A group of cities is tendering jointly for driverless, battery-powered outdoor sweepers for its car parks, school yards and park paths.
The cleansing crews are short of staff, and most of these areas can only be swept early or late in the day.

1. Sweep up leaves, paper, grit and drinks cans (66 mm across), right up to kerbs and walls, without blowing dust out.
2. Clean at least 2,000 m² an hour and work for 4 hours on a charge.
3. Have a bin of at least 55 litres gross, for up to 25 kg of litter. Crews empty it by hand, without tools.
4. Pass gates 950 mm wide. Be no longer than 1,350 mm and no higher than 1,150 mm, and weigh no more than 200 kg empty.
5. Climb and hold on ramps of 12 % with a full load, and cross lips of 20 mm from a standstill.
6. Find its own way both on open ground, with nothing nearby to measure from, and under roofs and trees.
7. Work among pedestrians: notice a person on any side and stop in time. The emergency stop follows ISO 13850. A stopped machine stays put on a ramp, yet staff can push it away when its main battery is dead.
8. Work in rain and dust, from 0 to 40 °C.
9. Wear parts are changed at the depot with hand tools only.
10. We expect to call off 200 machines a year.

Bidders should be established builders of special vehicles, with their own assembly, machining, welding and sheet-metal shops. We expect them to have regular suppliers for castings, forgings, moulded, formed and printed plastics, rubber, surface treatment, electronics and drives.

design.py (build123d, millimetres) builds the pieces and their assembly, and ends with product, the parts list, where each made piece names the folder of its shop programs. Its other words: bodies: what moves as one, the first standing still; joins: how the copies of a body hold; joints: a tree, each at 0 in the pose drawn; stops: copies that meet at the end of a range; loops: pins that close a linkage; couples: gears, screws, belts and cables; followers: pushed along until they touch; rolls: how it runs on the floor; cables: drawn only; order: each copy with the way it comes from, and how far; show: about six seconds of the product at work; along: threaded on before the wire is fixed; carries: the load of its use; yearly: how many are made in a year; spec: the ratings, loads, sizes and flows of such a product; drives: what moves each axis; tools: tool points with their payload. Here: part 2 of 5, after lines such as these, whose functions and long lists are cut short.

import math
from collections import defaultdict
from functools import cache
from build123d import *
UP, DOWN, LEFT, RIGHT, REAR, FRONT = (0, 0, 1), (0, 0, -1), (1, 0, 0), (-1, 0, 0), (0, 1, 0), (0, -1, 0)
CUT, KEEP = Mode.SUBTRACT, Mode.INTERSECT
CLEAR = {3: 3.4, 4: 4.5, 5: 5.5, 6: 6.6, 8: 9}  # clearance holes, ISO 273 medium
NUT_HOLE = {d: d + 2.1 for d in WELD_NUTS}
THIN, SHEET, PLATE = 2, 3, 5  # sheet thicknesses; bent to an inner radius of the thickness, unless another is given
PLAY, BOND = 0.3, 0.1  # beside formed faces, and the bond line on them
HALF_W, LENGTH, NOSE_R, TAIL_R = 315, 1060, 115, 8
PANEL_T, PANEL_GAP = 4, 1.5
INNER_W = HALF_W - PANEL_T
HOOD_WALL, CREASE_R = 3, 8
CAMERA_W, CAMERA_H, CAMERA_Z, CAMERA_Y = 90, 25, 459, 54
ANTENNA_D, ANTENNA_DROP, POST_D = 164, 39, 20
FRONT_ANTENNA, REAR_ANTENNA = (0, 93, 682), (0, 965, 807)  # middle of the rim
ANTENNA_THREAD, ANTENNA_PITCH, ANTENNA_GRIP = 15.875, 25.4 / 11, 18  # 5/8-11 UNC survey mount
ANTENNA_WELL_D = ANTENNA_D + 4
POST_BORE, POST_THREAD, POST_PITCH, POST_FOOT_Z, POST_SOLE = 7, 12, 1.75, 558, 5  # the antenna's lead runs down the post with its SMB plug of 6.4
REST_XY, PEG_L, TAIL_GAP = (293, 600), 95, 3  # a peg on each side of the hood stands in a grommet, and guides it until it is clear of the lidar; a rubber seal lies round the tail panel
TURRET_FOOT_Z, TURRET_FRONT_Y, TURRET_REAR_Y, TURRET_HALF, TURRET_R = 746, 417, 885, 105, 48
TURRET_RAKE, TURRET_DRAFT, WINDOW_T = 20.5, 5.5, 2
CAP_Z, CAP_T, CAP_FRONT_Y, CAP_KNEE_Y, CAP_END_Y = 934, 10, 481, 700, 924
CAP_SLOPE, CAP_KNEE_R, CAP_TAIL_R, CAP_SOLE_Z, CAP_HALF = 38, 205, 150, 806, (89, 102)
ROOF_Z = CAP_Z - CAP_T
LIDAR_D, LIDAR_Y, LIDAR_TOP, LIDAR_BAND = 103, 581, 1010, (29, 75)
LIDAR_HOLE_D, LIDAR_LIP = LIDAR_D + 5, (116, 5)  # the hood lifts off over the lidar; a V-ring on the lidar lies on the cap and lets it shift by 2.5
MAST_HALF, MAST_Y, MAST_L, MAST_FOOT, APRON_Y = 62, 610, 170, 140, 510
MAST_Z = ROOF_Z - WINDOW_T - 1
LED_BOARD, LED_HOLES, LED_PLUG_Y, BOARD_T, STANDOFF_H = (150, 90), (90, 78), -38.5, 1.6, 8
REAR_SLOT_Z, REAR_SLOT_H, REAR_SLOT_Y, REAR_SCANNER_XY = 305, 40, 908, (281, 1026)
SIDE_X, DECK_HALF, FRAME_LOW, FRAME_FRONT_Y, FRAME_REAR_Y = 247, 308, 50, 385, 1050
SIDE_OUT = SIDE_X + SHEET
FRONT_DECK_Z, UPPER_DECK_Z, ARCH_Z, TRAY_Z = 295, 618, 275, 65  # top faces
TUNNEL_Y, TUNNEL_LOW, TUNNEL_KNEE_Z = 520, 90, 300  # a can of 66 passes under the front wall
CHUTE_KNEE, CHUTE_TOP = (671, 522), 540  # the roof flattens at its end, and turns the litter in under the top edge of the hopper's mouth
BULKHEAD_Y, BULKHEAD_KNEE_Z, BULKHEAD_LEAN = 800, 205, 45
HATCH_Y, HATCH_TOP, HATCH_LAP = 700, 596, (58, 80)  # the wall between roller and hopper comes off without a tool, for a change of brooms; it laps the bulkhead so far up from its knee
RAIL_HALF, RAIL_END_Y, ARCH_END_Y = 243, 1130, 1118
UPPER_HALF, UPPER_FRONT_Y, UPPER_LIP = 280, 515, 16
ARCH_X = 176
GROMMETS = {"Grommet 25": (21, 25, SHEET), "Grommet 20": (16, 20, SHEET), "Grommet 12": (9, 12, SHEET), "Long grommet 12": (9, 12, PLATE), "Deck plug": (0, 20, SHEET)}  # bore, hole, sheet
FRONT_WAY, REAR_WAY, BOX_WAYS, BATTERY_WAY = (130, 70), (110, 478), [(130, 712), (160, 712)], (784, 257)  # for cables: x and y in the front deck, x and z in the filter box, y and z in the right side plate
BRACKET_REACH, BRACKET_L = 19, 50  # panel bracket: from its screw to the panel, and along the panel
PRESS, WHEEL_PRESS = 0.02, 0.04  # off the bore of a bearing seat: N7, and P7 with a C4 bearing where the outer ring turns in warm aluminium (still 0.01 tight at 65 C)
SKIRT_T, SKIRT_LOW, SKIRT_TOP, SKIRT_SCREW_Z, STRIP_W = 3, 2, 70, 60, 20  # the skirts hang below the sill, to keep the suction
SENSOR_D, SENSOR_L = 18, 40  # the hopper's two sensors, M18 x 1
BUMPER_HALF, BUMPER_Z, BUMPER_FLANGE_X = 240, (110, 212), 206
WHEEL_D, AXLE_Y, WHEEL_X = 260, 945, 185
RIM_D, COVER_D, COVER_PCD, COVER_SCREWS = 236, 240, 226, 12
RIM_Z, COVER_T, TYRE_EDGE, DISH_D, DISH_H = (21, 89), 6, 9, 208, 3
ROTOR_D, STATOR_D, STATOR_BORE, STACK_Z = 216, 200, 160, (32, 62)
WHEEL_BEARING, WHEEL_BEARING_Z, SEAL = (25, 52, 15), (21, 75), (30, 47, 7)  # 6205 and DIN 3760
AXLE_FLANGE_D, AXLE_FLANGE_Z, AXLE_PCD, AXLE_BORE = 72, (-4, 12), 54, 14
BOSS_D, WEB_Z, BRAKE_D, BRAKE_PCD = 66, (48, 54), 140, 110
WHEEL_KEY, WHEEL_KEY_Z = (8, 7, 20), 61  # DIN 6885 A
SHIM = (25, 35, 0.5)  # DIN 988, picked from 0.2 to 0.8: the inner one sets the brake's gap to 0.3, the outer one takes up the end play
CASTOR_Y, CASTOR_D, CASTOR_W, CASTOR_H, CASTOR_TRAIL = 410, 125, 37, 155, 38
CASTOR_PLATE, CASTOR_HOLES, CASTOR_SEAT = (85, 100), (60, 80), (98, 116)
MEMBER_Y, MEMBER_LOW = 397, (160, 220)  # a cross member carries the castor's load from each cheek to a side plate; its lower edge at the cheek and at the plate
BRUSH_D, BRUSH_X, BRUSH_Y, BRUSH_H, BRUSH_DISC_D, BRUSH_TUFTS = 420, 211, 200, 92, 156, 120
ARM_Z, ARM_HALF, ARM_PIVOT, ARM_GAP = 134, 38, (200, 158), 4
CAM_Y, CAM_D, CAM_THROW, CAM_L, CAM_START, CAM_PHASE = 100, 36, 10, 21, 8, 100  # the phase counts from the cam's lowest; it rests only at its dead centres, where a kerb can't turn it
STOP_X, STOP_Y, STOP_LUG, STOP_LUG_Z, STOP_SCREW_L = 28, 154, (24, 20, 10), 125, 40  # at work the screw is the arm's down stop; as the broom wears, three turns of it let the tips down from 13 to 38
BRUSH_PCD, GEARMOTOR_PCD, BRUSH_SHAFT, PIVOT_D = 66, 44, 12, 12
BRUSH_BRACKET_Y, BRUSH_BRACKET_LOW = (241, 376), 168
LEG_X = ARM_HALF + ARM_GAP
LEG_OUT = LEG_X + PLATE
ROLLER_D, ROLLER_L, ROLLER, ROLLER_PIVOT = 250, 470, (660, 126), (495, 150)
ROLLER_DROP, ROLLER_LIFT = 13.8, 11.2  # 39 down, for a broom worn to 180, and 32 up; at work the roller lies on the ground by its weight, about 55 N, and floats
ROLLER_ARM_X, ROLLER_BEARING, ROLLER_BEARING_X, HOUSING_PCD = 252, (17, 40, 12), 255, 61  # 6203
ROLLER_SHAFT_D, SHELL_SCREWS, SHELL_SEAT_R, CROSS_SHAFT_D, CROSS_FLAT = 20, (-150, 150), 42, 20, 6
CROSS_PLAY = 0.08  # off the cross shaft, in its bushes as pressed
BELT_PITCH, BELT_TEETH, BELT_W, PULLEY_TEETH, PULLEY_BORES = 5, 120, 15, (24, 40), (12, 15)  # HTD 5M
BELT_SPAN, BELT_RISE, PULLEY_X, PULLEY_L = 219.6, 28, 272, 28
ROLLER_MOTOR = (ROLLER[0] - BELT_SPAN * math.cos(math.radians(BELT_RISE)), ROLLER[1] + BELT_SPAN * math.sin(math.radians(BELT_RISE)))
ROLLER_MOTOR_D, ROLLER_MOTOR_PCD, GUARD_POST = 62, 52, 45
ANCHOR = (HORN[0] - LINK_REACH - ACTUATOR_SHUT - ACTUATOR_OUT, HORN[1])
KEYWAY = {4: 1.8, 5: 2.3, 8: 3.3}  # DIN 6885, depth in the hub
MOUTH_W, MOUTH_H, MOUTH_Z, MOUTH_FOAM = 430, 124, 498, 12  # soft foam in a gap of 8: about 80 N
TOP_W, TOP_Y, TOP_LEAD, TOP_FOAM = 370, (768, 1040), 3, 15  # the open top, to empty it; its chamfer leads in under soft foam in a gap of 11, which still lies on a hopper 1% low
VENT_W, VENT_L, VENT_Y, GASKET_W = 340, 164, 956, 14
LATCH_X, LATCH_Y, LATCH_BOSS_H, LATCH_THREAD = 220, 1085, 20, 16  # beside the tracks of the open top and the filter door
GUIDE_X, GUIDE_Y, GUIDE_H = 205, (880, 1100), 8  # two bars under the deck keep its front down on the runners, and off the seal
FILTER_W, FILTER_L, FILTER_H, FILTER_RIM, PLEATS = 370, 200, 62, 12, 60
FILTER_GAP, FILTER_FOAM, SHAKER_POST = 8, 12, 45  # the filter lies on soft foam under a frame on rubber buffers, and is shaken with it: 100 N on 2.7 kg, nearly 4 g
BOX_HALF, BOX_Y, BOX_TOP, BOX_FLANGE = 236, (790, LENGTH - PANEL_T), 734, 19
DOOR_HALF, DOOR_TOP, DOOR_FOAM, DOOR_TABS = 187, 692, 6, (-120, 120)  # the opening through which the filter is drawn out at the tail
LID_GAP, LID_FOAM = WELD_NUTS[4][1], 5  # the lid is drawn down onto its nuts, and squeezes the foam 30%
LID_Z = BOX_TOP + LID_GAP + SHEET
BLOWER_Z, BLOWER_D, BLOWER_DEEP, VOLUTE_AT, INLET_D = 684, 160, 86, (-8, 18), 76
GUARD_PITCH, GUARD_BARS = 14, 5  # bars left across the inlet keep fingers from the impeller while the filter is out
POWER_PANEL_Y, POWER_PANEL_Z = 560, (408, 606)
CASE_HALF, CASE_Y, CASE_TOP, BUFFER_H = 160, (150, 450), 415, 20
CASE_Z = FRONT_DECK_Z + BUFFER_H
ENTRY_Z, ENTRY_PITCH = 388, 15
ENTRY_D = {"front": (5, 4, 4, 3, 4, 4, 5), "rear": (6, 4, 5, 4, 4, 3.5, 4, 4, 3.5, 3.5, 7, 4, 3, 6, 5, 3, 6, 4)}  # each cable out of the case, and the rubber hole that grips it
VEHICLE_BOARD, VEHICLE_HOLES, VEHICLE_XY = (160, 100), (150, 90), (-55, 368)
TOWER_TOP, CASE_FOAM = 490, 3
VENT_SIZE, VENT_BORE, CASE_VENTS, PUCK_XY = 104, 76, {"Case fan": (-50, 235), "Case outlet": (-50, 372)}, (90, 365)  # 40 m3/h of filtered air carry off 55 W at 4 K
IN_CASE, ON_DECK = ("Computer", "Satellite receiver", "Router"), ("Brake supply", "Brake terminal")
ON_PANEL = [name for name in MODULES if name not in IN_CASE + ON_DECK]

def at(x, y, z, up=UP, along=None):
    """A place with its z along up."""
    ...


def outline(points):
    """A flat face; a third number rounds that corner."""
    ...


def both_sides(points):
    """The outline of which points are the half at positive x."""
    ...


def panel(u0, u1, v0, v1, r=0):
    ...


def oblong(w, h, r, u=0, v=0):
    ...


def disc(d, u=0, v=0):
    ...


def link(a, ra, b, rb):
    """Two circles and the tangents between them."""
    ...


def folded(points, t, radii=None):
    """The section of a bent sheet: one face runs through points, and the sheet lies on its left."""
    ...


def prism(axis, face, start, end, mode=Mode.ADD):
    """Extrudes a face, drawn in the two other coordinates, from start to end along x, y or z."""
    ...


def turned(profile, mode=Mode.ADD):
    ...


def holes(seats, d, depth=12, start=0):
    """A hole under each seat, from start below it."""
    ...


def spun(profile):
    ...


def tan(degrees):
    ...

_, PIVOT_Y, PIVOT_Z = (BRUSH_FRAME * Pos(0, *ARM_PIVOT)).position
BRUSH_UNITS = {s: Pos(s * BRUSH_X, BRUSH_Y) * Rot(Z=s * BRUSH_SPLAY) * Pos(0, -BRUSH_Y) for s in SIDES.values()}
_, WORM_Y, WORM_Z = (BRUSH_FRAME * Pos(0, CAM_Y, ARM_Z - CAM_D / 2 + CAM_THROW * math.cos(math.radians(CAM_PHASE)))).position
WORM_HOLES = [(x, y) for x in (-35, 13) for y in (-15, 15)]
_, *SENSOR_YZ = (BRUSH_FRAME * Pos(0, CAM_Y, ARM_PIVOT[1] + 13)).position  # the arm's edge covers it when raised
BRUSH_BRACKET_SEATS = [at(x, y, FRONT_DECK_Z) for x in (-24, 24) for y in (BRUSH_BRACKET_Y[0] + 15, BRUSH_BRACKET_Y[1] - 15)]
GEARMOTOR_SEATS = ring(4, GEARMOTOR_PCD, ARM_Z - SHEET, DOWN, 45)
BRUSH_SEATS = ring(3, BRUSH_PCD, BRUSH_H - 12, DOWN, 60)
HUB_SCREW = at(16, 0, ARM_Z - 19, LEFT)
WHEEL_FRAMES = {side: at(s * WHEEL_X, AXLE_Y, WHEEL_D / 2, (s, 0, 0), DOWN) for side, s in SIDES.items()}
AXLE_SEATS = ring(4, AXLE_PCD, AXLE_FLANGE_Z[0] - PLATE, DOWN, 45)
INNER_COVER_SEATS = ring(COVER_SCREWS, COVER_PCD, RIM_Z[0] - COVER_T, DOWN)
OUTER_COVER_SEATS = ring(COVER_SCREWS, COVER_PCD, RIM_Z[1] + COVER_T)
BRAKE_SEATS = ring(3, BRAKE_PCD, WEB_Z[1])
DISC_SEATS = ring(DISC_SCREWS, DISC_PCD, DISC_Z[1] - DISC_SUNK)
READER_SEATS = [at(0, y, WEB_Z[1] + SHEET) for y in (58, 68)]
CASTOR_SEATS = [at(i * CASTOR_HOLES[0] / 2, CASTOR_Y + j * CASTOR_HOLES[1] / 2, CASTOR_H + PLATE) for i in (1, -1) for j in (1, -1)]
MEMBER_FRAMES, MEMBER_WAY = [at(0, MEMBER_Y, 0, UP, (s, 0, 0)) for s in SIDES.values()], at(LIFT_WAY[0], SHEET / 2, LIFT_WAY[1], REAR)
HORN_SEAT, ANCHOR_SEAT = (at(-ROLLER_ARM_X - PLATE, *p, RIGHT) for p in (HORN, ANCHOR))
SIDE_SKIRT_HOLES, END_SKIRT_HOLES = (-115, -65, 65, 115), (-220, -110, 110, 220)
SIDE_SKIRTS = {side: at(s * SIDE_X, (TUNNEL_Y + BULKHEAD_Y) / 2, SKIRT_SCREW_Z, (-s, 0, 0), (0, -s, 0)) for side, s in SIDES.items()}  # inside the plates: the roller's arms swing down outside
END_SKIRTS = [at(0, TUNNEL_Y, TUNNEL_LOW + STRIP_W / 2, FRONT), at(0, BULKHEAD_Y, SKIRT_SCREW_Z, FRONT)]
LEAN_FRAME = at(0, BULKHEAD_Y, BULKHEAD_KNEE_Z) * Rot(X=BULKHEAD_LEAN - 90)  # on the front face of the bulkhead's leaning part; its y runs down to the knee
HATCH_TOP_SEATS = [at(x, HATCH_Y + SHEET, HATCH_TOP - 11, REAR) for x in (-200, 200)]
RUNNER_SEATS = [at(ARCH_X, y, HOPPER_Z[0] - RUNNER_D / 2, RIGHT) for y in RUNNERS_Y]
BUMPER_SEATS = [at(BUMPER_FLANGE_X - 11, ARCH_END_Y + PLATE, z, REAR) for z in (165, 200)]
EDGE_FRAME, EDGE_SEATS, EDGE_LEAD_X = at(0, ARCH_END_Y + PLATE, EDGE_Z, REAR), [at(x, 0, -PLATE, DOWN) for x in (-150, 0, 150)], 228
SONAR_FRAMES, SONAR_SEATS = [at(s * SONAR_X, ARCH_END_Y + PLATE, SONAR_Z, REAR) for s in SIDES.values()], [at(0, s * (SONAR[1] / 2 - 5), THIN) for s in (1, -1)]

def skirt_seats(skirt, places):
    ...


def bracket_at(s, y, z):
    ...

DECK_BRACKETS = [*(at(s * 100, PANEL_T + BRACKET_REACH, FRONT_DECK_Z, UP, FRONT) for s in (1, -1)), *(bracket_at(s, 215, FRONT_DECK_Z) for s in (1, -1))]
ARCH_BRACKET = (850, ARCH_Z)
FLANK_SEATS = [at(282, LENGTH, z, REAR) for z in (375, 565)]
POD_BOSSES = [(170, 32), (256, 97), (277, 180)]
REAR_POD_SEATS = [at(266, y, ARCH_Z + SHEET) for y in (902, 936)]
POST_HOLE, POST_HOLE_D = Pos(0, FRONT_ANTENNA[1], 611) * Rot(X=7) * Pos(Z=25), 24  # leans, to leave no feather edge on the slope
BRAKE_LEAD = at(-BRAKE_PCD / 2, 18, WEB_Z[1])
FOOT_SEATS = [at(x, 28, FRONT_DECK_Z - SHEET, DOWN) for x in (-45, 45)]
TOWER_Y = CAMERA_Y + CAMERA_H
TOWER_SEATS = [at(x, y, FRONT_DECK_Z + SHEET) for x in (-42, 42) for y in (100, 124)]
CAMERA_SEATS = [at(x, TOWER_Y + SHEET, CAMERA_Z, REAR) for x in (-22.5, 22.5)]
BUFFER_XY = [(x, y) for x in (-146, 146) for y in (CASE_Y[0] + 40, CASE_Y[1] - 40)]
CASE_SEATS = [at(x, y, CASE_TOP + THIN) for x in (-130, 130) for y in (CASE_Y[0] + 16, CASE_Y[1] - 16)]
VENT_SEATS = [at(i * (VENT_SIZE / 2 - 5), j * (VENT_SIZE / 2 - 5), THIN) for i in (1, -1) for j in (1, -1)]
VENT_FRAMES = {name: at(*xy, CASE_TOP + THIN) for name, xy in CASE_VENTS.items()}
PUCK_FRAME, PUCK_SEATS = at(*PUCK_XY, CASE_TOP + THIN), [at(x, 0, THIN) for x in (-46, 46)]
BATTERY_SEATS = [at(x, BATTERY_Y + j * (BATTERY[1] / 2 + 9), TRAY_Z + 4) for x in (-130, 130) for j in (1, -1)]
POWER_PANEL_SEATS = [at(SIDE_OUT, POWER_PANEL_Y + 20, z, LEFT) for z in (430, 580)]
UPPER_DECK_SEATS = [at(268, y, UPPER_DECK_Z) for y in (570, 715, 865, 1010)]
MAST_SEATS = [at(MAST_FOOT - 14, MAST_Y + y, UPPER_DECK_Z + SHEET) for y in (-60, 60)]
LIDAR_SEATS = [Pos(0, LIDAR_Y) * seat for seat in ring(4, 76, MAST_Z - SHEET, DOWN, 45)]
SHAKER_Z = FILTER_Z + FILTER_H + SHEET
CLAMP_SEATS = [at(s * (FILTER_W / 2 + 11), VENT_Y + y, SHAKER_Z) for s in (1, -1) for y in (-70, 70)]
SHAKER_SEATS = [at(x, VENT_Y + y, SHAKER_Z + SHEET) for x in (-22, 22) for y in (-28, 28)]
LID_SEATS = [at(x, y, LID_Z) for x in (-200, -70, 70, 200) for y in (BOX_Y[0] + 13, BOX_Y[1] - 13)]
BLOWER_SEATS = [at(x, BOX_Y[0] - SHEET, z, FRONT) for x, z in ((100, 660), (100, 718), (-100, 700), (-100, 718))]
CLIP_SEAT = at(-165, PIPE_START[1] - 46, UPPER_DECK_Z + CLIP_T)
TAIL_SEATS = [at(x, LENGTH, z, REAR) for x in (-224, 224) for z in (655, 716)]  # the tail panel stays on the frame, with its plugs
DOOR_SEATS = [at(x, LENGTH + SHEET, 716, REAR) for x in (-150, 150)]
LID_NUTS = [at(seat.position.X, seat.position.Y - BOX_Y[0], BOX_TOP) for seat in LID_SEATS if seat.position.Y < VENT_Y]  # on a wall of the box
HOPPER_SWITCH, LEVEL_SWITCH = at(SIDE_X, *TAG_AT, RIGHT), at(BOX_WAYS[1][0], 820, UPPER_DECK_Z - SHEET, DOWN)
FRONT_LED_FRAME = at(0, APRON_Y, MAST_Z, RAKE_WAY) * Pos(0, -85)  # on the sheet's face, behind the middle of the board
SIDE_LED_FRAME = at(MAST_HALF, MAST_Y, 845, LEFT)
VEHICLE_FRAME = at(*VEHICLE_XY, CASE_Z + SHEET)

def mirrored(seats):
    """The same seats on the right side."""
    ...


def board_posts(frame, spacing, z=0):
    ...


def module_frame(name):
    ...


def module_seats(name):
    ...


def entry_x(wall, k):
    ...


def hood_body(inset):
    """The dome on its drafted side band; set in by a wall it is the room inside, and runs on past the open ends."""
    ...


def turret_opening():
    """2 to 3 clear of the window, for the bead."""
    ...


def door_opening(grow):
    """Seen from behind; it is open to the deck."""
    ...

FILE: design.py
def roof_line(below):
    """Seen from the side: all that lies over the turret cap's top, lowered by below."""
    knee, z = CAP_KNEE_Y - below * tan(CAP_SLOPE / 2), CAP_Z - below
    return outline([(380, z), (knee, z, CAP_KNEE_R - below), (knee + 300, z - 300 * tan(CAP_SLOPE)), (knee + 300, 1100), (380, 1100)])


def turret_body(inset, floor):
    def section(z):
        lean = inset + (z - TURRET_FOOT_Z) * tan(TURRET_DRAFT)
        front = TURRET_FRONT_Y + inset / math.cos(math.radians(TURRET_RAKE)) + (z - TURRET_FOOT_Z) * tan(TURRET_RAKE)
        return Pos(Z=z) * both_sides([(TURRET_HALF - lean, front, TURRET_R - lean), (TURRET_HALF - lean, TURRET_REAR_Y - lean, 22 - lean)])

    with BuildPart() as body:
        loft([section(floor), section(CAP_Z)], ruled=True)
        prism("x", roof_line(CAP_T + inset), -150, 150, CUT)
        roof = [f for f in body.faces() if f.normal_at().Z > 0.5]
        fillet([e for e in body.edges() if sum(e in f.edges() for f in roof) == 1], 4 - inset)
    return body.part


def make_turret_window():
    with BuildPart() as window:
        add(turret_body(0, TURRET_FOOT_Z))
        add(turret_body(WINDOW_T, TURRET_FOOT_Z - 20), mode=CUT)
        holes([at(0, LIDAR_Y, ROOF_Z)], LIDAR_HOLE_D)
    return window.part


def sealant_in_hood():
    """Keeps what lies within the hood's wall."""
    add(hood_body(0), mode=KEEP)
    add(hood_body(HOOD_WALL), mode=CUT)


def make_turret_bead():
    """Bonds and seals the window into the hood."""
    with BuildPart() as bead:
        prism("z", turret_opening(), 700, 850)
        sealant_in_hood()
        add(turret_body(0, TURRET_FOOT_Z - 20), mode=CUT)
    return bead.part


def make_post_collar():
    """Seals the antenna's post into the hood."""
    with BuildPart() as collar:
        extrude(POST_HOLE * disc(POST_HOLE_D), amount=-50)
        sealant_in_hood()
        holes([at(*FRONT_ANTENNA)], POST_D + BOND, 120)
    return collar.part


def cap_blank():
    """The cap as it comes off the bending form."""
    tail_z = CAP_SOLE_Z + 1.5
    tail_y = CAP_KNEE_Y + (CAP_Z - tail_z) / tan(CAP_SLOPE)
    line = [(tail_y + CAP_TAIL_R * tan(CAP_SLOPE / 2) + 12, tail_z), (tail_y, tail_z), (CAP_KNEE_Y, CAP_Z), (CAP_FRONT_Y - 10, CAP_Z)]
    with BuildPart() as cap:
        prism("x", folded(line, CAP_T, [CAP_TAIL_R, CAP_KNEE_R - CAP_T]), -120, 120)
        prism("z", both_sides([(CAP_HALF[0], CAP_FRONT_Y, 36), (CAP_HALF[0], LIDAR_Y + 20), (CAP_HALF[1], CAP_END_Y)]), 780, CAP_Z + 5, KEEP)
        holes([at(0, LIDAR_Y, CAP_Z)], LIDAR_HOLE_D, 20)
    return cap.part


def make_turret_cap():
    with BuildPart() as cap:
        add(cap_blank())
        split(bisect_by=Plane.XY.offset(CAP_SOLE_Z))  # the tail is faced off to lie on the hood
        holes([at(*REAR_ANTENNA) * Pos(Z=20)], ANTENNA_WELL_D, 50)
    return cap.part


# ---- Frame
def swung(point, angle):
    """A point (y, z) of the roller's arms when they are raised by angle."""
    return tuple(Vector(*ROLLER_PIVOT) + (Vector(*point) - Vector(*ROLLER_PIVOT)).rotate(Axis.Z, angle))[:2]


def side_plate(drive):
    top, rear = UPPER_DECK_Z - SHEET, LENGTH - PANEL_T
    edge, back = top - 2 * SHEET, BULKHEAD_Y + SHEET
    shape = outline([(FRAME_FRONT_Y, 190, 10), (465, 120, 10), (TUNNEL_Y - 8, 120, 6), (TUNNEL_Y - 8, FRAME_LOW), (back, FRAME_LOW), (back, ARCH_Z), (FRAME_REAR_Y, ARCH_Z),
                     (FRAME_REAR_Y, edge), (550, edge), (550, 348, 10), (507, FRONT_DECK_Z + 10, 10), (FRAME_FRONT_Y, FRONT_DECK_Z + 10)])
    with BuildPart() as plate:
        prism("x", shape, SIDE_X, SIDE_OUT)
        prism("y", folded([(UPPER_HALF, top), (SIDE_X, top), (SIDE_X, edge - 10)], SHEET), 550, 1030)
        prism("z", folded([(300, rear), (SIDE_X, rear), (SIDE_X, FRAME_REAR_Y - 10)], SHEET), 350, 590)
        (y, _), (low_y, low_z), (_, high_z) = ROLLER, swung(ROLLER, -ROLLER_DROP), swung(ROLLER, ROLLER_LIFT)
        shaft_way = outline([(low_y - 14, 0), (low_y - 14, low_z), (y - 13, high_z + 15, 12), (y + 15, high_z + 15, 12), (y + 15, 0)])
        for window in (panel(775, 875, 370, 570, 20), panel(910, 1010, 370, 570, 20), shaft_way):
            prism("x", window, SIDE_X, SIDE_OUT, CUT)
        if drive:
            prism("x", link(swung(ROLLER_MOTOR, -ROLLER_DROP), ROLLER_MOTOR_D / 2 + 4, swung(ROLLER_MOTOR, ROLLER_LIFT), ROLLER_MOTOR_D / 2 + 4), SIDE_X, SIDE_OUT, CUT)
            holes([at(SIDE_OUT, *BATTERY_WAY, LEFT)], GROMMETS["Grommet 25"][1])
        else:
            holes([HOPPER_SWITCH], SENSOR_D)
        holes([at(SIDE_OUT, *ROLLER_PIVOT, LEFT)], 32.3)
        holes(POWER_PANEL_SEATS + skirt_seats(SIDE_SKIRTS["Left"], SIDE_SKIRT_HOLES), CLEAR[5])
        holes(UPPER_DECK_SEATS + FLANK_SEATS, NUT_HOLE[5])
    return plate.part


def make_left_side_plate():
    return side_plate(drive=False)


def make_right_side_plate():
    return mirror(side_plate(drive=True), Plane.YZ)


def mouth(grow=0):
    return oblong(MOUTH_W + 2 * grow, MOUTH_H + 2 * grow, 12 + grow, 0, MOUTH_Z)


def vent():
    return oblong(VENT_W, VENT_L, 12, 0, VENT_Y)


def open_top(grow=0):
    return panel(-TOP_W / 2 - grow, TOP_W / 2 + grow, TOP_Y[0] - grow, TOP_Y[1] + grow, 12 + grow)


def on_lean(up, out=0):
    """A point (y, z) so far up the bulkhead's leaning part, and back from its front face."""
    return tuple((LEAN_FRAME * Pos(0, -up, out)).position)[1:]


def make_bulkhead():
    with BuildPart() as bulkhead:
        prism("x", folded([on_lean(HATCH_LAP[1]), (BULKHEAD_Y, BULKHEAD_KNEE_Z), (BULKHEAD_Y, FRAME_LOW)], SHEET), -SIDE_X, SIDE_X)
        holes(skirt_seats(END_SKIRTS[1], END_SKIRT_HOLES), NUT_HOLE[5])
    return bulkhead.part


def make_roller_hatch():
    y, z = on_lean(HATCH_LAP[0], SHEET)
    with BuildPart() as hatch:
        prism("x", folded([(HATCH_Y, HATCH_TOP), (HATCH_Y, z + (y - HATCH_Y) / tan(BULKHEAD_LEAN)), (y, z)], SHEET, [1.5 * SHEET]), 1 - SIDE_X, SIDE_X - 1)
        prism("y", mouth(), HATCH_Y, HATCH_Y + SHEET, CUT)
        holes(HATCH_TOP_SEATS, CLEAR[6])
    return hatch.part


def make_hatch_keeper():
    """A hook on the bulkhead, with a lead-in for the hatch's lower edge."""
    foot, (y, z) = (on_lean(HATCH_LAP[0] - 0.5, out) for out in (SHEET, 2 * SHEET))
    with BuildPart() as keeper:
        prism("x", outline([foot, (y, z), (y, z + 8), (y + 3, z + 12), (y + 8, z + 12, 2), (y + 8, foot[1] - (y + 8 - foot[0]) / tan(BULKHEAD_LEAN))]), -SHEET / 2, SHEET / 2)
    return keeper.part


def make_tunnel():
    with BuildPart() as tunnel:
        prism("x", folded([(HATCH_Y - SHEET, HATCH_TOP), (HATCH_Y - SHEET, CHUTE_TOP), CHUTE_KNEE, (TUNNEL_Y, TUNNEL_KNEE_Z), (TUNNEL_Y, TUNNEL_LOW)], SHEET), -SIDE_X, SIDE_X)
        holes(skirt_seats(END_SKIRTS[0], END_SKIRT_HOLES) + HATCH_TOP_SEATS, NUT_HOLE[5])
    return tunnel.part


def make_battery_tray():
    """It also ties the two arches together."""
    half = ARCH_X + 2 * PLATE + 1
    with BuildPart() as tray:
        prism("z", panel(-half, half, BULKHEAD_Y + 10, RAIL_END_Y, 5), TRAY_Z - SHEET, TRAY_Z)
        holes(BATTERY_SEATS, NUT_HOLE[6])
    return tray.part


def make_left_wheel_arch():
    front, rear, (low, high) = BULKHEAD_Y + SHEET, ARCH_END_Y, BUMPER_Z
    with BuildPart() as arch:
        prism("y", folded([(DECK_HALF, ARCH_Z), (ARCH_X, ARCH_Z), (ARCH_X, TRAY_Z)], PLATE), front, rear)
        prism("x", panel(rear - 2 * PLATE - 2, rear, low - 6, high + 6), ARCH_X, ARCH_X + PLATE, CUT)  # bend reliefs
        prism("z", folded([(BUMPER_FLANGE_X, rear), (ARCH_X, rear), (ARCH_X, rear - 20)], PLATE), low, high)
        prism("z", outline([(RAIL_HALF, FRAME_REAR_Y), (HALF_W, FRAME_REAR_Y), (HALF_W, rear), (RAIL_HALF - 25, rear), (RAIL_HALF, rear - 25)]), ARCH_Z - PLATE, ARCH_Z, CUT)
        holes(RUNNER_SEATS, 8)
        holes([at(RAIL_HALF - 25, rear - 36, ARCH_Z)], 22)  # eye for towing and lifting
        holes([WHEEL_FRAMES["Left"] * seat for seat in AXLE_SEATS], CLEAR[8])
        holes([WHEEL_FRAMES["Left"]], SEAL[0] + 0.3)
        holes([bracket_at(1, *ARCH_BRACKET)] + REAR_POD_SEATS + BUMPER_SEATS, 5)
        holes([at(*REAR_SCANNER_XY, ARCH_Z)], 12)
    return arch.part


def make_right_wheel_arch():
    return mirror(make_left_wheel_arch(), Plane.YZ)


def make_bumper_plate():
    with BuildPart() as plate:
        prism("y", panel(-BUMPER_HALF, BUMPER_HALF, *BUMPER_Z, 8), ARCH_END_Y, ARCH_END_Y + PLATE)
        holes(BUMPER_SEATS + mirrored(BUMPER_SEATS) + [EDGE_FRAME * seat for seat in EDGE_SEATS], CLEAR[5])
        holes([frame * seat for frame in SONAR_FRAMES for seat in SONAR_SEATS], 3)
        holes([*SONAR_FRAMES, EDGE_FRAME * Pos(X=EDGE_LEAD_X)], 10)  # for the leads and their plugs
    return plate.part


def make_front_deck():
    inset = HALF_W - DECK_HALF
    with BuildPart() as deck:
        prism("z", both_sides([(DECK_HALF, inset, NOSE_R - inset), (DECK_HALF, FRAME_FRONT_Y - 4, 6), (SIDE_X, FRAME_FRONT_Y - 4), (SIDE_X, TUNNEL_Y)]), FRONT_DECK_Z - SHEET, FRONT_DECK_Z)
        windows = [disc(GROMMETS["Deck plug"][1], seat.position.X, seat.position.Y) for seat in CASTOR_SEATS]  # over the castor's bolts
        for s in (1, -1):
            windows += [BRUSH_UNITS[s] * link((0, BRUSH_Y - 74), 33, (0, BRUSH_Y - 56), 33), oblong(60, 56, 12, s * REAR_WAY[0], REAR_WAY[1]), disc(20, s * FRONT_WAY[0], FRONT_WAY[1])]  # brush motor, cable ways
            holes([BRUSH_UNITS[s] * seat for seat in BRUSH_BRACKET_SEATS], CLEAR[5])
            holes([at(s * x, y, FRONT_DECK_Z) for x, y in POD_BOSSES], CLEAR[4])
        for window in windows:
            prism("z", window, FRONT_DECK_Z - SHEET, FRONT_DECK_Z, CUT)
        holes(FOOT_SEATS, CLEAR[6])
        holes(DECK_BRACKETS + TOWER_SEATS, NUT_HOLE[5])
        holes([at(x, y, FRONT_DECK_Z) for x, y in BUFFER_XY], NUT_HOLE[6])
    return deck.part


def make_castor_seat():
    with BuildPart() as seat:
        prism("z", oblong(*CASTOR_SEAT, 0, 0, CASTOR_Y), CASTOR_H, CASTOR_H + PLATE)
        holes(CASTOR_SEATS, CLEAR[8])
    return seat.part


def make_castor_cheek():
    top, front, rear = FRONT_DECK_Z - SHEET, CASTOR_Y - CASTOR_SEAT[1] / 2, CASTOR_Y + CASTOR_SEAT[1] / 2
    with BuildPart() as cheek:
        prism("x", outline([(front, CASTOR_H), (rear, CASTOR_H), (rear, 190, 6), (TUNNEL_Y, 220), (TUNNEL_Y, top), (140, top), (140, top - 22, 5), (front, 190, 6)]), 0, PLATE)
    return cheek.part


def make_cross_member():
    top, cheek = FRONT_DECK_Z - SHEET, CASTOR_SEAT[0] / 2 + PLATE
    with BuildPart() as member:
        prism("y", outline([(cheek, MEMBER_LOW[0]), (SIDE_X, MEMBER_LOW[1]), (SIDE_X, top), (cheek, top)]), -SHEET / 2, SHEET / 2)
        holes([MEMBER_WAY], GROMMETS["Grommet 12"][1])
    return member.part


def make_outrigger():
    with BuildPart() as tab:
        prism("z", outline([(SIDE_OUT - INNER_W + BRACKET_REACH, -22), (14, -22, 5), (14, 22, 5), (SIDE_OUT - INNER_W + BRACKET_REACH, 22)]), -PLATE, 0)
        holes([at(0, 0, 0)], 5)
    return tab.part


BUSH_SEAT_D, PIVOT_BOSS_L = 23, 15  # both seats are reamed in line once the frame is welded
PIVOT_BOSS = [(BUSH_SEAT_D / 2, 0, 0.5), (16, 0, 0.5), (16, -SHEET), (20, -SHEET), (20, -PIVOT_BOSS_L, 0.5), (BUSH_SEAT_D / 2, -PIVOT_BOSS_L, 0.5)]
LATCH_BOSS = [(0, 0), (13, 0, 0.5), (13, LATCH_BOSS_H, 0.5), (0, LATCH_BOSS_H)]


PIN_SPIGOT_D, PIN_COLLAR, PIN_GROOVE = 10, 9.4, 29.9
ACTUATOR_PIN = [(0, -PLATE), (PIN_SPIGOT_D / 2, -PLATE, 0.5), (PIN_SPIGOT_D / 2, 0), (7, 0), (7, PIN_COLLAR, 0.5), (3.15, PIN_COLLAR), (3.15, PIN_GROOVE), (2.5, PIN_GROOVE),
                (2.5, PIN_GROOVE + 0.75), (3.15, PIN_GROOVE + 0.75), (3.15, PIN_GROOVE + 3, 0.5), (0, PIN_GROOVE + 3)]  # groove for DIN 6799 5


def make_actuator_pin():
    return spun(ACTUATOR_PIN)


def make_pivot_boss():
    return spun(PIVOT_BOSS)


def make_latch_boss():
    with BuildPart() as boss:
        turned(LATCH_BOSS)
        holes([at(0, 0, LATCH_BOSS_H)], LATCH_THREAD, LATCH_BOSS_H)  # M16 x 1.5
    return boss.part


def make_actuator_lug():
    y, z = ANCHOR
    with BuildPart() as lug:
        prism("x", outline([(y - 40, FRONT_DECK_Z), (y + 12, FRONT_DECK_Z), (y + 12, z + 12, 8), (y - 12, z + 12, 8)]), -ROLLER_ARM_X - PLATE, -ROLLER_ARM_X)
        holes([ANCHOR_SEAT], PIN_SPIGOT_D + 0.2)
    return lug.part


def make_upper_deck():
    low, (rest_x, rest_y), tongue = UPPER_DECK_Z - SHEET, REST_XY, BOX_HALF + 5
    ear = [(UPPER_HALF, rest_y - 16), (rest_x + 13, rest_y - 16, 8), (rest_x + 13, rest_y + 16, 8), (UPPER_HALF, rest_y + 16)]
    with BuildPart() as deck:
        prism("z", both_sides([(UPPER_HALF, UPPER_FRONT_Y + 10), *ear, (UPPER_HALF, FRAME_REAR_Y, 5), (tongue, FRAME_REAR_Y, 5), (tongue, LATCH_Y + 20, 12)]) - vent(), low, UPPER_DECK_Z)
        prism("x", folded([(UPPER_FRONT_Y, UPPER_DECK_Z + UPPER_LIP), (UPPER_FRONT_Y, low), (UPPER_FRONT_Y + 20, low)], SHEET), -UPPER_HALF, UPPER_HALF)
        for x in DOOR_TABS:
            prism("z", oblong(31, SHEET + 0.6, 0, x, LENGTH + SHEET / 2), low, UPPER_DECK_Z, CUT)
        holes(UPPER_DECK_SEATS + mirrored(UPPER_DECK_SEATS), CLEAR[5])
        holes(MAST_SEATS + mirrored(MAST_SEATS) + [CLIP_SEAT], NUT_HOLE[5])
        holes(CLAMP_SEATS, NUT_HOLE[6], 80)
        holes([module_frame(name) * seat for name in ON_DECK for seat in module_seats(name)], 3)
        holes([at(s * rest_x, rest_y, UPPER_DECK_Z) for s in (1, -1)], GROMMETS["Grommet 12"][1])
        holes([LEVEL_SWITCH], SENSOR_D)
        holes([at(s * LATCH_X, LATCH_Y, UPPER_DECK_Z) for s in (1, -1)], LATCH_THREAD + 1)
    return deck.part


def make_hopper_guide():
    (front, rear), top = GUIDE_Y, UPPER_DECK_Z - SHEET
    with BuildPart() as guide:
        prism("x", outline([(front, top), (front, top - 4), (front + 12, top - GUIDE_H, 10), (rear - 12, top - GUIDE_H, 10), (rear, top - 4), (rear, top)]), -PLATE / 2, PLATE / 2)
    return guide.part


def box_wall(length, flange):
    """A wall of the filter box along x, its outer face at y = 0, with an inward flange on top."""
    prism("x", folded([(BOX_FLANGE, BOX_TOP), (0, BOX_TOP), (0, UPPER_DECK_Z)], SHEET), -flange / 2, flange / 2)
    prism("y", panel(-length / 2, length / 2, UPPER_DECK_Z, BOX_TOP - 2 * SHEET), 0, SHEET)


def on_rear_wall(seats):
    """Where screws from the tail meet the rear wall of the filter box, in the wall's own frame."""
    return [at(seat.position.X, 0, seat.position.Z, FRONT) for seat in seats]


def box_end(blower):
    with BuildPart() as wall:
        box_wall(2 * BOX_HALF, 2 * BOX_HALF)
        holes(LID_NUTS, NUT_HOLE[4], SHEET)
        if blower:
            holes([Pos(Y=-BOX_Y[0]) * seat for seat in BLOWER_SEATS], NUT_HOLE[5])
            holes([at(0, 0, BLOWER_Z, FRONT)], INLET_D)
            for k in range(GUARD_BARS):
                prism("y", oblong(SHEET, INLET_D + 2, 0, (k - GUARD_BARS // 2) * GUARD_PITCH, BLOWER_Z), 0, SHEET)
            holes([at(x, 0, z, FRONT) for x, z in BOX_WAYS], 12)
        else:
            prism("y", door_opening(0), 0, SHEET, CUT)
            holes(on_rear_wall(TAIL_SEATS + DOOR_SEATS), NUT_HOLE[5])
    return wall.part


def make_filter_box_front():
    return box_end(blower=True)


def make_filter_box_rear():
    return box_end(blower=False)


def make_filter_box_side():
    with BuildPart() as wall:
        box_wall(BOX_Y[1] - BOX_Y[0] - 2 * SHEET, BOX_Y[1] - BOX_Y[0] - 2 * BOX_FLANGE - 1)
    return wall.part


def make_filter_lid():
    with BuildPart() as lid:
        prism("z", panel(-BOX_HALF, BOX_HALF, *BOX_Y, 6), LID_Z - SHEET, LID_Z)
        holes(LID_SEATS, CLEAR[4])
    return lid.part


def make_lid_gasket():
    with BuildPart() as gasket:
        prism("z", panel(-BOX_HALF, BOX_HALF, *BOX_Y, 6) - panel(BOX_FLANGE - BOX_HALF, BOX_HALF - BOX_FLANGE, BOX_Y[0] + 24, BOX_Y[1] - 24, 3), BOX_TOP, BOX_TOP + LID_FOAM)
        holes(LID_SEATS, 11)  # round the nuts
    return gasket.part


def make_shaker_frame():
    """It lies on the filter's rim and on the crests of its pleats; the lip in front stops the filter."""
    front, half = VENT_Y - FILTER_L / 2 - SHEET - 2, FILTER_W / 2 + 20
    with BuildPart() as frame:
        prism("x", folded([(VENT_Y + FILTER_L / 2 - 6, SHAKER_Z), (front, SHAKER_Z), (front, SHAKER_Z - 18)], SHEET), -half, half)
        for x in (-140, -70, 70, 140):
            prism("z", oblong(60, FILTER_L - 36, 10, x, VENT_Y), SHAKER_Z - SHEET, SHAKER_Z, CUT)
        holes(CLAMP_SEATS, CLEAR[6])
        holes(SHAKER_SEATS, 4)  # for clinch studs M4
    return frame.part

def make_filter_gasket():
    with BuildPart() as gasket:
        prism("z", oblong(FILTER_W, FILTER_L, 6, 0, VENT_Y) - vent(), UPPER_DECK_Z, UPPER_DECK_Z + FILTER_FOAM)
    return gasket.part


def make_filter_door():
    """Its tabs stand in the deck, and two thumb screws draw it onto the tail panel."""
    with BuildPart() as door:
        prism("y", panel(-DOOR_HALF - 18, DOOR_HALF + 18, UPPER_DECK_Z, DOOR_TOP + 35, 5), LENGTH, LENGTH + SHEET)
        for x in DOOR_TABS:
            prism("y", oblong(30, 8, 1.5, x, UPPER_DECK_Z), LENGTH, LENGTH + SHEET)
        holes(DOOR_SEATS, CLEAR[6])
    return door.part


def make_door_gasket():
    """A pad that seals on the wall and holds the filter against its stop."""
    grow = GASKET_W - 1
    with BuildPart() as gasket:
        prism("y", panel(-DOOR_HALF - grow, DOOR_HALF + grow, UPPER_DECK_Z, DOOR_TOP + grow, 3), LENGTH - DOOR_FOAM, LENGTH)
    return gasket.part


def make_mast_leg():
    front, rear, top = MAST_Y - MAST_L / 2, MAST_Y + MAST_L / 2, MAST_Z - SHEET
    with BuildPart() as leg:
        prism("y", folded([(MAST_HALF - SHEET, top), (MAST_HALF - SHEET, UPPER_DECK_Z), (MAST_FOOT, UPPER_DECK_Z)], SHEET), front, rear)
        prism("x", outline([(front, 600), (rear, 600), (rear, top - 30), (rear - 55, top), (front + 55, top), (front, top - 30)]), 0, 200, KEEP)
        prism("x", panel(front + 30, rear - 30, 660, 770, 15), 0, MAST_HALF, CUT)
        holes(MAST_SEATS, CLEAR[5])
        holes(board_posts(SIDE_LED_FRAME, LED_HOLES), 4.2)  # for clinch standoffs M3
    return leg.part


def make_mast_top():
    drop = 135
    with BuildPart() as top:
        prism("x", folded([(LIDAR_Y + 37, MAST_Z), (APRON_Y, MAST_Z), (APRON_Y - drop * tan(TURRET_RAKE), MAST_Z - drop)], SHEET), -MAST_HALF - 5, MAST_HALF + 5)
        holes(LIDAR_SEATS, CLEAR[4])
        holes([at(0, LIDAR_Y, MAST_Z)], 20)
        holes(board_posts(FRONT_LED_FRAME, LED_HOLES), 4.2)
    return top.part


def make_camera_tower():
    with BuildPart() as tower:
        prism("x", folded([(TOWER_Y, TOWER_TOP), (TOWER_Y, FRONT_DECK_Z), (136, FRONT_DECK_Z)], SHEET), -55, 55)
        prism("y", both_sides([(55, FRONT_DECK_Z - 5), (55, FRONT_DECK_Z + 30), (32, CAMERA_Z - 20), (32, TOWER_TOP + 5)]), 50, 150, KEEP)
        holes(TOWER_SEATS, CLEAR[5])
        holes(CAMERA_SEATS, CLEAR[3])
        holes([at(0, TOWER_Y, CAMERA_Z, FRONT)], 16)
    return tower.part


FRONT_POST_L, STUD_R, STUD_RELIEF, POST_TAPPED = FRONT_ANTENNA[2] - ANTENNA_DROP - POST_FOOT_Z, ANTENNA_THREAD / 2, 5, 19
FRONT_POST = [(0, 0), (POST_D / 2, 0, 0.5), (POST_D / 2, FRONT_POST_L, 0.5), (STUD_R - 1.7, FRONT_POST_L), (STUD_R - 1.7, FRONT_POST_L + STUD_RELIEF), (STUD_R, FRONT_POST_L + STUD_RELIEF),
              (STUD_R, FRONT_POST_L + ANTENNA_GRIP, 1.5), (0, FRONT_POST_L + ANTENNA_GRIP)]


def make_front_antenna_post():
    with BuildPart() as post:
        turned(FRONT_POST)
        holes([at(0, 0, 0, DOWN)], POST_THREAD, POST_TAPPED)
        holes([at(0, 0, 0, DOWN)], POST_BORE, FRONT_POST_L + ANTENNA_GRIP)
    return post.part


def make_power_panel():
    """Thick, for its threads and to spread the drivers' heat."""
    x, y = SIDE_X - PLAY, POWER_PANEL_Y
    with BuildPart() as plate:
        prism("z", folded([(-x, y + 32), (-x, y), (x, y), (x, y + 32)], PLATE, [1.5 * PLATE] * 2), *POWER_PANEL_Z)
        holes(POWER_PANEL_SEATS + mirrored(POWER_PANEL_SEATS), 5)
        holes([module_frame(name) * seat for name in ON_PANEL for seat in module_seats(name)], 4)
    return plate.part


def make_case_tray():
    front, rear = CASE_Y
    with BuildPart() as tray:
        prism("x", folded([(front + 26, CASE_TOP), (front, CASE_TOP), (front, CASE_Z), (rear, CASE_Z), (rear, CASE_TOP), (rear - 26, CASE_TOP)], SHEET), -CASE_HALF, CASE_HALF)
        for wall, y in zip(ENTRY_D, (front, rear - SHEET)):
            prism("y", oblong(len(ENTRY_D[wall]) * ENTRY_PITCH, 16, 6, 0, ENTRY_Z), y, y + SHEET, CUT)
        holes([at(x, y, CASE_Z + SHEET) for x, y in BUFFER_XY], CLEAR[6])
        holes(CASE_SEATS + [module_frame(name) * seat for name in IN_CASE for seat in module_seats(name)], 3)
        holes(board_posts(VEHICLE_FRAME, VEHICLE_HOLES), 4.2)
    return tray.part


def make_case_cover():
    x, z = CASE_HALF + 2 * THIN, CASE_TOP + THIN
    with BuildPart() as cover:
        prism("y", folded([(x, CASE_Z), (x, z), (-x, z), (-x, CASE_Z)], THIN), *CASE_Y)
        holes(CASE_SEATS, CLEAR[3])
        holes(list(VENT_FRAMES.values()), VENT_BORE)
        holes([PUCK_FRAME], 12)
        holes([frame * seat for frame in VENT_FRAMES.values() for seat in VENT_SEATS] + [PUCK_FRAME * seat for seat in PUCK_SEATS], 3)
    return cover.part


def make_case_gasket():
    """Inside each side of the cover, where the tray's edge squeezes it by a third."""
    with BuildPart() as gasket:
        prism("z", oblong(CASE_Y[1] - CASE_Y[0], CASE_TOP - CASE_Z - THIN, 2), 0, CASE_FOAM)
    return gasket.part


def entry_seal(wall):
    """The slits by which the cables are laid into their holes are left out."""
    with BuildPart() as seal:
        prism("z", oblong(len(ENTRY_D[wall]) * ENTRY_PITCH + 20, 34, 6), 0, SKIRT_T)
        for k, d in enumerate(ENTRY_D[wall]):
            holes([at(entry_x(wall, k), 0, SKIRT_T)], d)
    return seal.part


def make_front_entry_seal():
    return entry_seal("front")


def make_rear_entry_seal():
    return entry_seal("rear")


def board(size, spacing):
    with BuildPart() as part:
        prism("z", oblong(*size, 3), 0, BOARD_T)
        holes(board_posts(Location(), spacing, BOARD_T), 3.2)
    return part.part


def make_vehicle_board():
    return board(VEHICLE_BOARD, VEHICLE_HOLES)


def make_light_board():
    return board(LED_BOARD, LED_HOLES)


# ---- Wheels
BORE_R, RACE_R, RACE_W = WHEEL_BEARING[0] / 2, (WHEEL_BEARING[1] - WHEEL_PRESS) / 2, WHEEL_BEARING[2]
SEAT_R, RACE_END = BORE_R - 0.005, WHEEL_BEARING_Z[1] + RACE_W  # g6: the inner rings stand still, and slide on
CLIP_Z, AXLE_END = WHEEL_BEARING_Z[1] - SHIM[2] - 1.3, RACE_END + 1  # the circlip holds the stator's carrier; the outer bearing comes after it, in its cover
AXLE = [(0, -8), (SEAL[0] / 2, -8, 0.5), (SEAL[0] / 2, AXLE_FLANGE_Z[0]), (AXLE_FLANGE_D / 2, AXLE_FLANGE_Z[0], 0.5), (AXLE_FLANGE_D / 2, AXLE_FLANGE_Z[1], 0.5),
        (SEAL[0] / 2, AXLE_FLANGE_Z[1]), (SEAL[0] / 2, WHEEL_BEARING_Z[0], 0.8), (SEAT_R, WHEEL_BEARING_Z[0]), (SEAT_R, CLIP_Z), (11.95, CLIP_Z), (11.95, CLIP_Z + 1.3),
        (SEAT_R, CLIP_Z + 1.3), (SEAT_R, AXLE_END, 1), (0, AXLE_END)]  # seats for 6205 and a DIN 471 circlip
INNER_COVER = [(SEAL[1] / 2, RIM_Z[0] - COVER_T - 2, 0.5), (BOSS_D / 2, RIM_Z[0] - COVER_T - 2, 0.5), (BOSS_D / 2, RIM_Z[0] - COVER_T), (COVER_D / 2, RIM_Z[0] - COVER_T, 0.5), (COVER_D / 2, RIM_Z[0]),
               (ROTOR_D / 2 - 0.03, RIM_Z[0]), (ROTOR_D / 2 - 0.03, RIM_Z[0] + 2, 0.5), (BOSS_D / 2, RIM_Z[0] + 2), (BOSS_D / 2, WHEEL_BEARING_Z[0] + RACE_W, 0.5),
               (RACE_R, WHEEL_BEARING_Z[0] + RACE_W, 0.5), (RACE_R, WHEEL_BEARING_Z[0]), (SEAL[1] / 2, WHEEL_BEARING_Z[0])]
OUTER_COVER = [(0, RACE_END + 2.5), (22.5, RACE_END + 2.5), (22.5, RACE_END), (RACE_R, RACE_END), (RACE_R, WHEEL_BEARING_Z[1], 0.5), (BOSS_D / 2, WHEEL_BEARING_Z[1], 0.5), (BOSS_D / 2, RIM_Z[1] - 2),
               (ROTOR_D / 2 - 0.03, RIM_Z[1] - 2, 0.5), (ROTOR_D / 2 - 0.03, RIM_Z[1]), (COVER_D / 2, RIM_Z[1]), (COVER_D / 2, RIM_Z[1] + COVER_T, 1),
               (DISH_D / 2, RIM_Z[1] + COVER_T), (DISH_D / 2 - 2 * DISH_H, RIM_Z[1] + COVER_T + DISH_H), (0, RIM_Z[1] + COVER_T + DISH_H)]
RIM = [(ROTOR_D / 2, RIM_Z[0], 0.5), (RIM_D / 2, RIM_Z[0], 0.5), (RIM_D / 2, RIM_Z[1], 0.5), (ROTOR_D / 2, RIM_Z[1], 0.5),
       (ROTOR_D / 2, STACK_Z[0]), (ROTOR_D / 2 - 2, STACK_Z[0]), (ROTOR_D / 2 - 2, RIM_Z[0] + 3), (ROTOR_D / 2, RIM_Z[0] + 3)]  # with a shoulder for the rotor
CARRIER = [(BRAKE_D / 2 + 4, STACK_Z[0] - 2, 0.5), (STATOR_BORE / 2 + 2, STACK_Z[0] - 2), (STATOR_BORE / 2 + 2, STACK_Z[0]), (STATOR_BORE / 2 - 0.03, STACK_Z[0]), (STATOR_BORE / 2 - 0.03, WEB_Z[1], 0.5),
           (22, WEB_Z[1]), (22, CLIP_Z, 0.5), (BORE_R, CLIP_Z, 0.3), (BORE_R, WEB_Z[0], 0.5), (BRAKE_D / 2 + 4, WEB_Z[0])]
AXLE_SPACER = [(BORE_R + 0.1, WHEEL_BEARING_Z[0] + RACE_W, 0.3), (16, WHEEL_BEARING_Z[0] + RACE_W, 0.3), (16, WEB_Z[0] - SHIM[2], 0.3), (BORE_R + 0.1, WEB_Z[0] - SHIM[2], 0.3)]
LEAD_D, LEAD_SLEEVE_L, LEAD_IN_Z, LEAD_OUT_Z, AXLE_BORE_L = 13, 8, sum(AXLE_FLANGE_Z) / 2, WEB_Z[1] + 8.5, 79  # the motor's cables run through the axle, potted in a rubber sleeve at each end
WHEEL_CABLES = {"power": 6, "signal": 5, "brake": 3}  # FEP cores: 3 x 1 mm2 for the phases, 9 x 0.14, screened, for Hall sensors and encoder, and 2 x 0.25 for the brake


def key_seat(key, z):
    """A parallel key seen from above, along z."""
    return link((0, z - (key[2] - key[0]) / 2), key[0] / 2, (0, z + (key[2] - key[0]) / 2), key[0] / 2)


def make_axle():
    with BuildPart() as axle:
        turned(AXLE)
        holes(AXLE_SEATS, 8, 25)
        holes([at(0, 0, -8, DOWN)], AXLE_BORE, AXLE_BORE_L)
        holes([at(-AXLE_FLANGE_D / 2, 0, LEAD_IN_Z, RIGHT)], LEAD_D, AXLE_FLANGE_D / 2 - 2)
        holes([at(-BORE_R, 0, LEAD_OUT_Z, RIGHT)], LEAD_D, BORE_R - 2)
        prism("x", key_seat(WHEEL_KEY, WHEEL_KEY_Z), BORE_R - 4, BORE_R, CUT)
    return axle.part


def countersunk(profile, seats, tapped=()):
    with BuildPart() as plate:
        turned(profile)
        with Locations(*seats):
            CounterSinkHole(CLEAR[4] / 2, 4.6, COVER_T, 90)  # ISO 10642 M4
        if tapped:
            holes(tapped, 4, 2 * COVER_T)
    return plate.part


def make_inner_wheel_cover():
    return countersunk(INNER_COVER, INNER_COVER_SEATS, DISC_SEATS)


def make_outer_wheel_cover():
    return countersunk(OUTER_COVER, OUTER_COVER_SEATS)


def make_rim():
    with BuildPart() as rim:
        turned(RIM)
        holes(INNER_COVER_SEATS + OUTER_COVER_SEATS, 4, 12, COVER_T)
    return rim.part


def make_stator_carrier():
    with BuildPart() as carrier:
        turned(CARRIER)
        prism("z", panel(0, BORE_R + KEYWAY[WHEEL_KEY[0]], -WHEEL_KEY[0] / 2, WHEEL_KEY[0] / 2), WEB_Z[0], WHEEL_BEARING_Z[1], CUT)
        holes([*BRAKE_SEATS, BRAKE_LEAD], CLEAR[5])
        holes(READER_SEATS, 3)
        holes([at(-22, 0, LEAD_OUT_Z, RIGHT)], LEAD_D, 14)
    return carrier.part


def make_axle_spacer():
    return spun(AXLE_SPACER)


def make_tyre():
    with BuildPart() as tyre:
        revolve(Plane.XZ * outline([(RIM_D / 2 + 0.05, RIM_Z[0]), (WHEEL_D / 2, RIM_Z[0], TYRE_EDGE), (WHEEL_D / 2, RIM_Z[1], TYRE_EDGE), (RIM_D / 2 + 0.05, RIM_Z[1])]), Axis.Z)
    return tyre.part


# ---- Side brush units
TUBE_HALF = LEG_X - 1.2
PIVOT_TUBE = [(7, -TUBE_HALF, 0.3), (10, -TUBE_HALF, 0.5), (10, TUBE_HALF, 0.5), (7, TUBE_HALF, 0.3)]
PIN_GRIP, PIN_R = 2 * LEG_OUT + 0.3, PIVOT_D / 2 - 0.025
PIVOT_PIN = [(0, 3), (8, 3, 0.5), (8, 0), (PIN_R, 0), (PIN_R, -PIN_GRIP), (4.5, -PIN_GRIP), (4.5, -PIN_GRIP - 1.15), (PIN_R, -PIN_GRIP - 1.15), (PIN_R, -PIN_GRIP - 4, 0.8), (0, -PIN_GRIP - 4)]  # groove for DIN 6799 9
CAM = [(0, 0), (CAM_D / 2, 0, 0.5), (CAM_D / 2, CAM_L, 0.5), (0, CAM_L)]
CAM_SCREW = at(CAM_D / 2, 0, 5, LEFT)
CAM_SCREW_SUNK, LIFT_SHAFT_L, CAM_BUSH = 12, 18, (PIVOT_D, 14, 20, PLATE, 1)
CAM_SHAFT = [(0, 1.5), (PIN_R, 1.5, 0.5), (PIN_R, 2 * LEG_OUT, 0.5), (0, 2 * LEG_OUT)]  # z from the lift motor's face
CAM_SHAFT_BORE, CAM_SHAFT_HOLE_D, CAM_SHAFT_HOLE = 8.1, 4.2, at(PIN_R, 0, CAM_START + CAM_SCREW.position.Z, LEFT)
BRUSH_HUB = [(BRUSH_SHAFT / 2, BRUSH_H - 5, 0.5), (15, BRUSH_H - 5, 1), (15, BRUSH_H), (43, BRUSH_H, 0.5), (43, BRUSH_H + 9, 0.5), (16, BRUSH_H + 9), (16, ARM_Z - 8, 0.5), (BRUSH_SHAFT / 2, ARM_Z - 8, 0.5)]
WRAP_GUARD = [(16.5, ARM_Z), (48.5, ARM_Z, 1), (48.5, BRUSH_H + 4, 0.5), (45.5, BRUSH_H + 4, 0.5), (45.5, ARM_Z - SHEET), (16.5, ARM_Z - SHEET)]


def worm_frame(s):
    """The lift motor's face, on the inboard cheek."""
    return at(-s * LEG_OUT, WORM_Y, WORM_Z, (s, 0, 0), FRONT)


def make_brush_mount():
    with BuildPart() as mount:
        prism("z", panel(-LEG_X, LEG_X, *BRUSH_BRACKET_Y), FRONT_DECK_Z - SHEET - PLATE, FRONT_DECK_Z - SHEET)
        holes(BRUSH_BRACKET_SEATS, 5)
    return mount.part


def make_brush_cheek():
    """One on each edge of the mount; the inboard one carries the lift motor and the switch, the outboard one the stop."""
    front, rear, top = *BRUSH_BRACKET_Y, FRONT_DECK_Z - SHEET
    with BuildPart() as cheek:
        prism("x", outline([(front, BRUSH_BRACKET_LOW, 6), (front + 70, BRUSH_BRACKET_LOW, 6), (rear, 232, 6), (rear, top), (front, top)]), 0, PLATE)
        holes([at(PLATE, PIVOT_Y, PIVOT_Z, LEFT)], PIVOT_D + 0.2)
        holes([at(PLATE, *SENSOR_YZ, LEFT)], 8)  # M8 x 1
        holes([at(PLATE, WORM_Y, WORM_Z, LEFT)], CAM_BUSH[1])  # reamed in line after welding
        holes([at(PLATE, WORM_Y - u, WORM_Z + v, LEFT) for u, v in WORM_HOLES], CLEAR[4])
    return cheek.part


def make_stop_lug():
    """Drawn from the stop screw's axis, with x toward the cheek."""
    length, width, t = STOP_LUG
    with BuildPart() as lug:
        prism("z", panel(LEG_X - STOP_X - length, LEG_X - STOP_X, -width / 2, width / 2), -t, 0)
        holes([Location()], 8, t)
    return lug.part


def make_brush_arm():
    y, z = ARM_PIVOT
    side_view = outline([(-40, ARM_Z - 5), (y + 16, ARM_Z - 5), (y + 16, z + 16, 15), (y - 40, z + 16), (100, z + 8), (-40, ARM_Z + 22, 5)])
    with BuildPart() as arm:
        prism("y", folded([(-ARM_HALF, z + 16), (-ARM_HALF, ARM_Z), (ARM_HALF, ARM_Z), (ARM_HALF, z + 16)], SHEET), -40, y + 16)
        prism("x", side_view, -ARM_HALF, ARM_HALF, KEEP)
        holes([at(ARM_HALF, y, z, LEFT)], 20.2, 2 * ARM_HALF)
        holes([at(0, 0, ARM_Z + SHEET)], 32.2)
        holes(GEARMOTOR_SEATS, CLEAR[5])
    return arm.part


def make_pivot_tube():
    return spun(PIVOT_TUBE)


def make_pivot_pin():
    return spun(PIVOT_PIN)


def make_lift_cam():
    with BuildPart() as cam:
        turned(CAM)
        holes([at(-CAM_THROW, 0, CAM_L)], PIVOT_D, CAM_L)
        holes([CAM_SCREW], 4, CAM_D / 2 + CAM_THROW - 1)
        holes([CAM_SCREW], 5, CAM_SCREW_SUNK)
    return cam.part


def make_cam_shaft():
    """It carries the cam in a bush in each cheek, so that the lift motor's shaft, in its bore, only turns it; the cam's set screw passes through to that shaft's flat."""
    with BuildPart() as shaft:
        turned(CAM_SHAFT)
        holes([at(0, 0, CAM_SHAFT[0][1], DOWN)], CAM_SHAFT_BORE, LIFT_SHAFT_L)
        holes([CAM_SHAFT_HOLE], CAM_SHAFT_HOLE_D, PIN_R - 1)
    return shaft.part


def make_brush_hub():
    with BuildPart() as hub:
        turned(BRUSH_HUB)
        holes(BRUSH_SEATS, 6, 25)
        prism("z", panel(0, BRUSH_SHAFT / 2 + KEYWAY[4], -2, 2), BRUSH_H - 5, ARM_Z, CUT)
        holes([HUB_SCREW], 5, 14)
    return hub.part


def make_wrap_guard():
    """A fixed cup over the hub that keeps string and tape off the shaft."""
    with BuildPart() as cup:
        turned(WRAP_GUARD)
        holes(GEARMOTOR_SEATS, CLEAR[5])
        holes([HUB_SCREW * Pos(Z=35)], 10)
    return cup.part


# ---- Roller unit
HOUSING_R, HOUSING_LIP = (ROLLER_BEARING[1] - PRESS) / 2, ROLLER_BEARING_X - ROLLER_ARM_X + ROLLER_BEARING[2]
BEARING_HOUSING = [(HOUSING_R, 0, 0.5), (23, 0, 0.5), (23, PLATE), (37, PLATE, 0.5), (37, 2 * PLATE, 0.5), (24, 2 * PLATE), (24, HOUSING_LIP + 3, 0.5),
                   (17.5, HOUSING_LIP + 3, 0.5), (17.5, HOUSING_LIP), (HOUSING_R, HOUSING_LIP)]  # seat for 6203
SEAT_END, SHAFT_END, JOURNAL_R = ROLLER_BEARING_X + ROLLER_BEARING[2] + 1, PULLEY_X + PULLEY_L, ROLLER_BEARING[0] / 2 + 0.005  # k5
ROLLER_SHAFT = [(0, -SEAT_END), (JOURNAL_R, -SEAT_END, 0.8), (JOURNAL_R, -ROLLER_BEARING_X), (ROLLER_SHAFT_D / 2, -ROLLER_BEARING_X, 0.3),
                (ROLLER_SHAFT_D / 2, ROLLER_BEARING_X, 0.3), (JOURNAL_R, ROLLER_BEARING_X), (JOURNAL_R, PULLEY_X, 0.3),
                (PULLEY_BORES[1] / 2, PULLEY_X), (PULLEY_BORES[1] / 2, SHAFT_END, 0.8), (0, SHAFT_END)]
ROLLER_KEY, ROLLER_KEY_Z = (5, 5, 20), PULLEY_X + 13  # DIN 6885 A
CROSS_END, CROSS_R = ROLLER_ARM_X + PLATE - 0.3, (CROSS_SHAFT_D - CROSS_PLAY) / 2
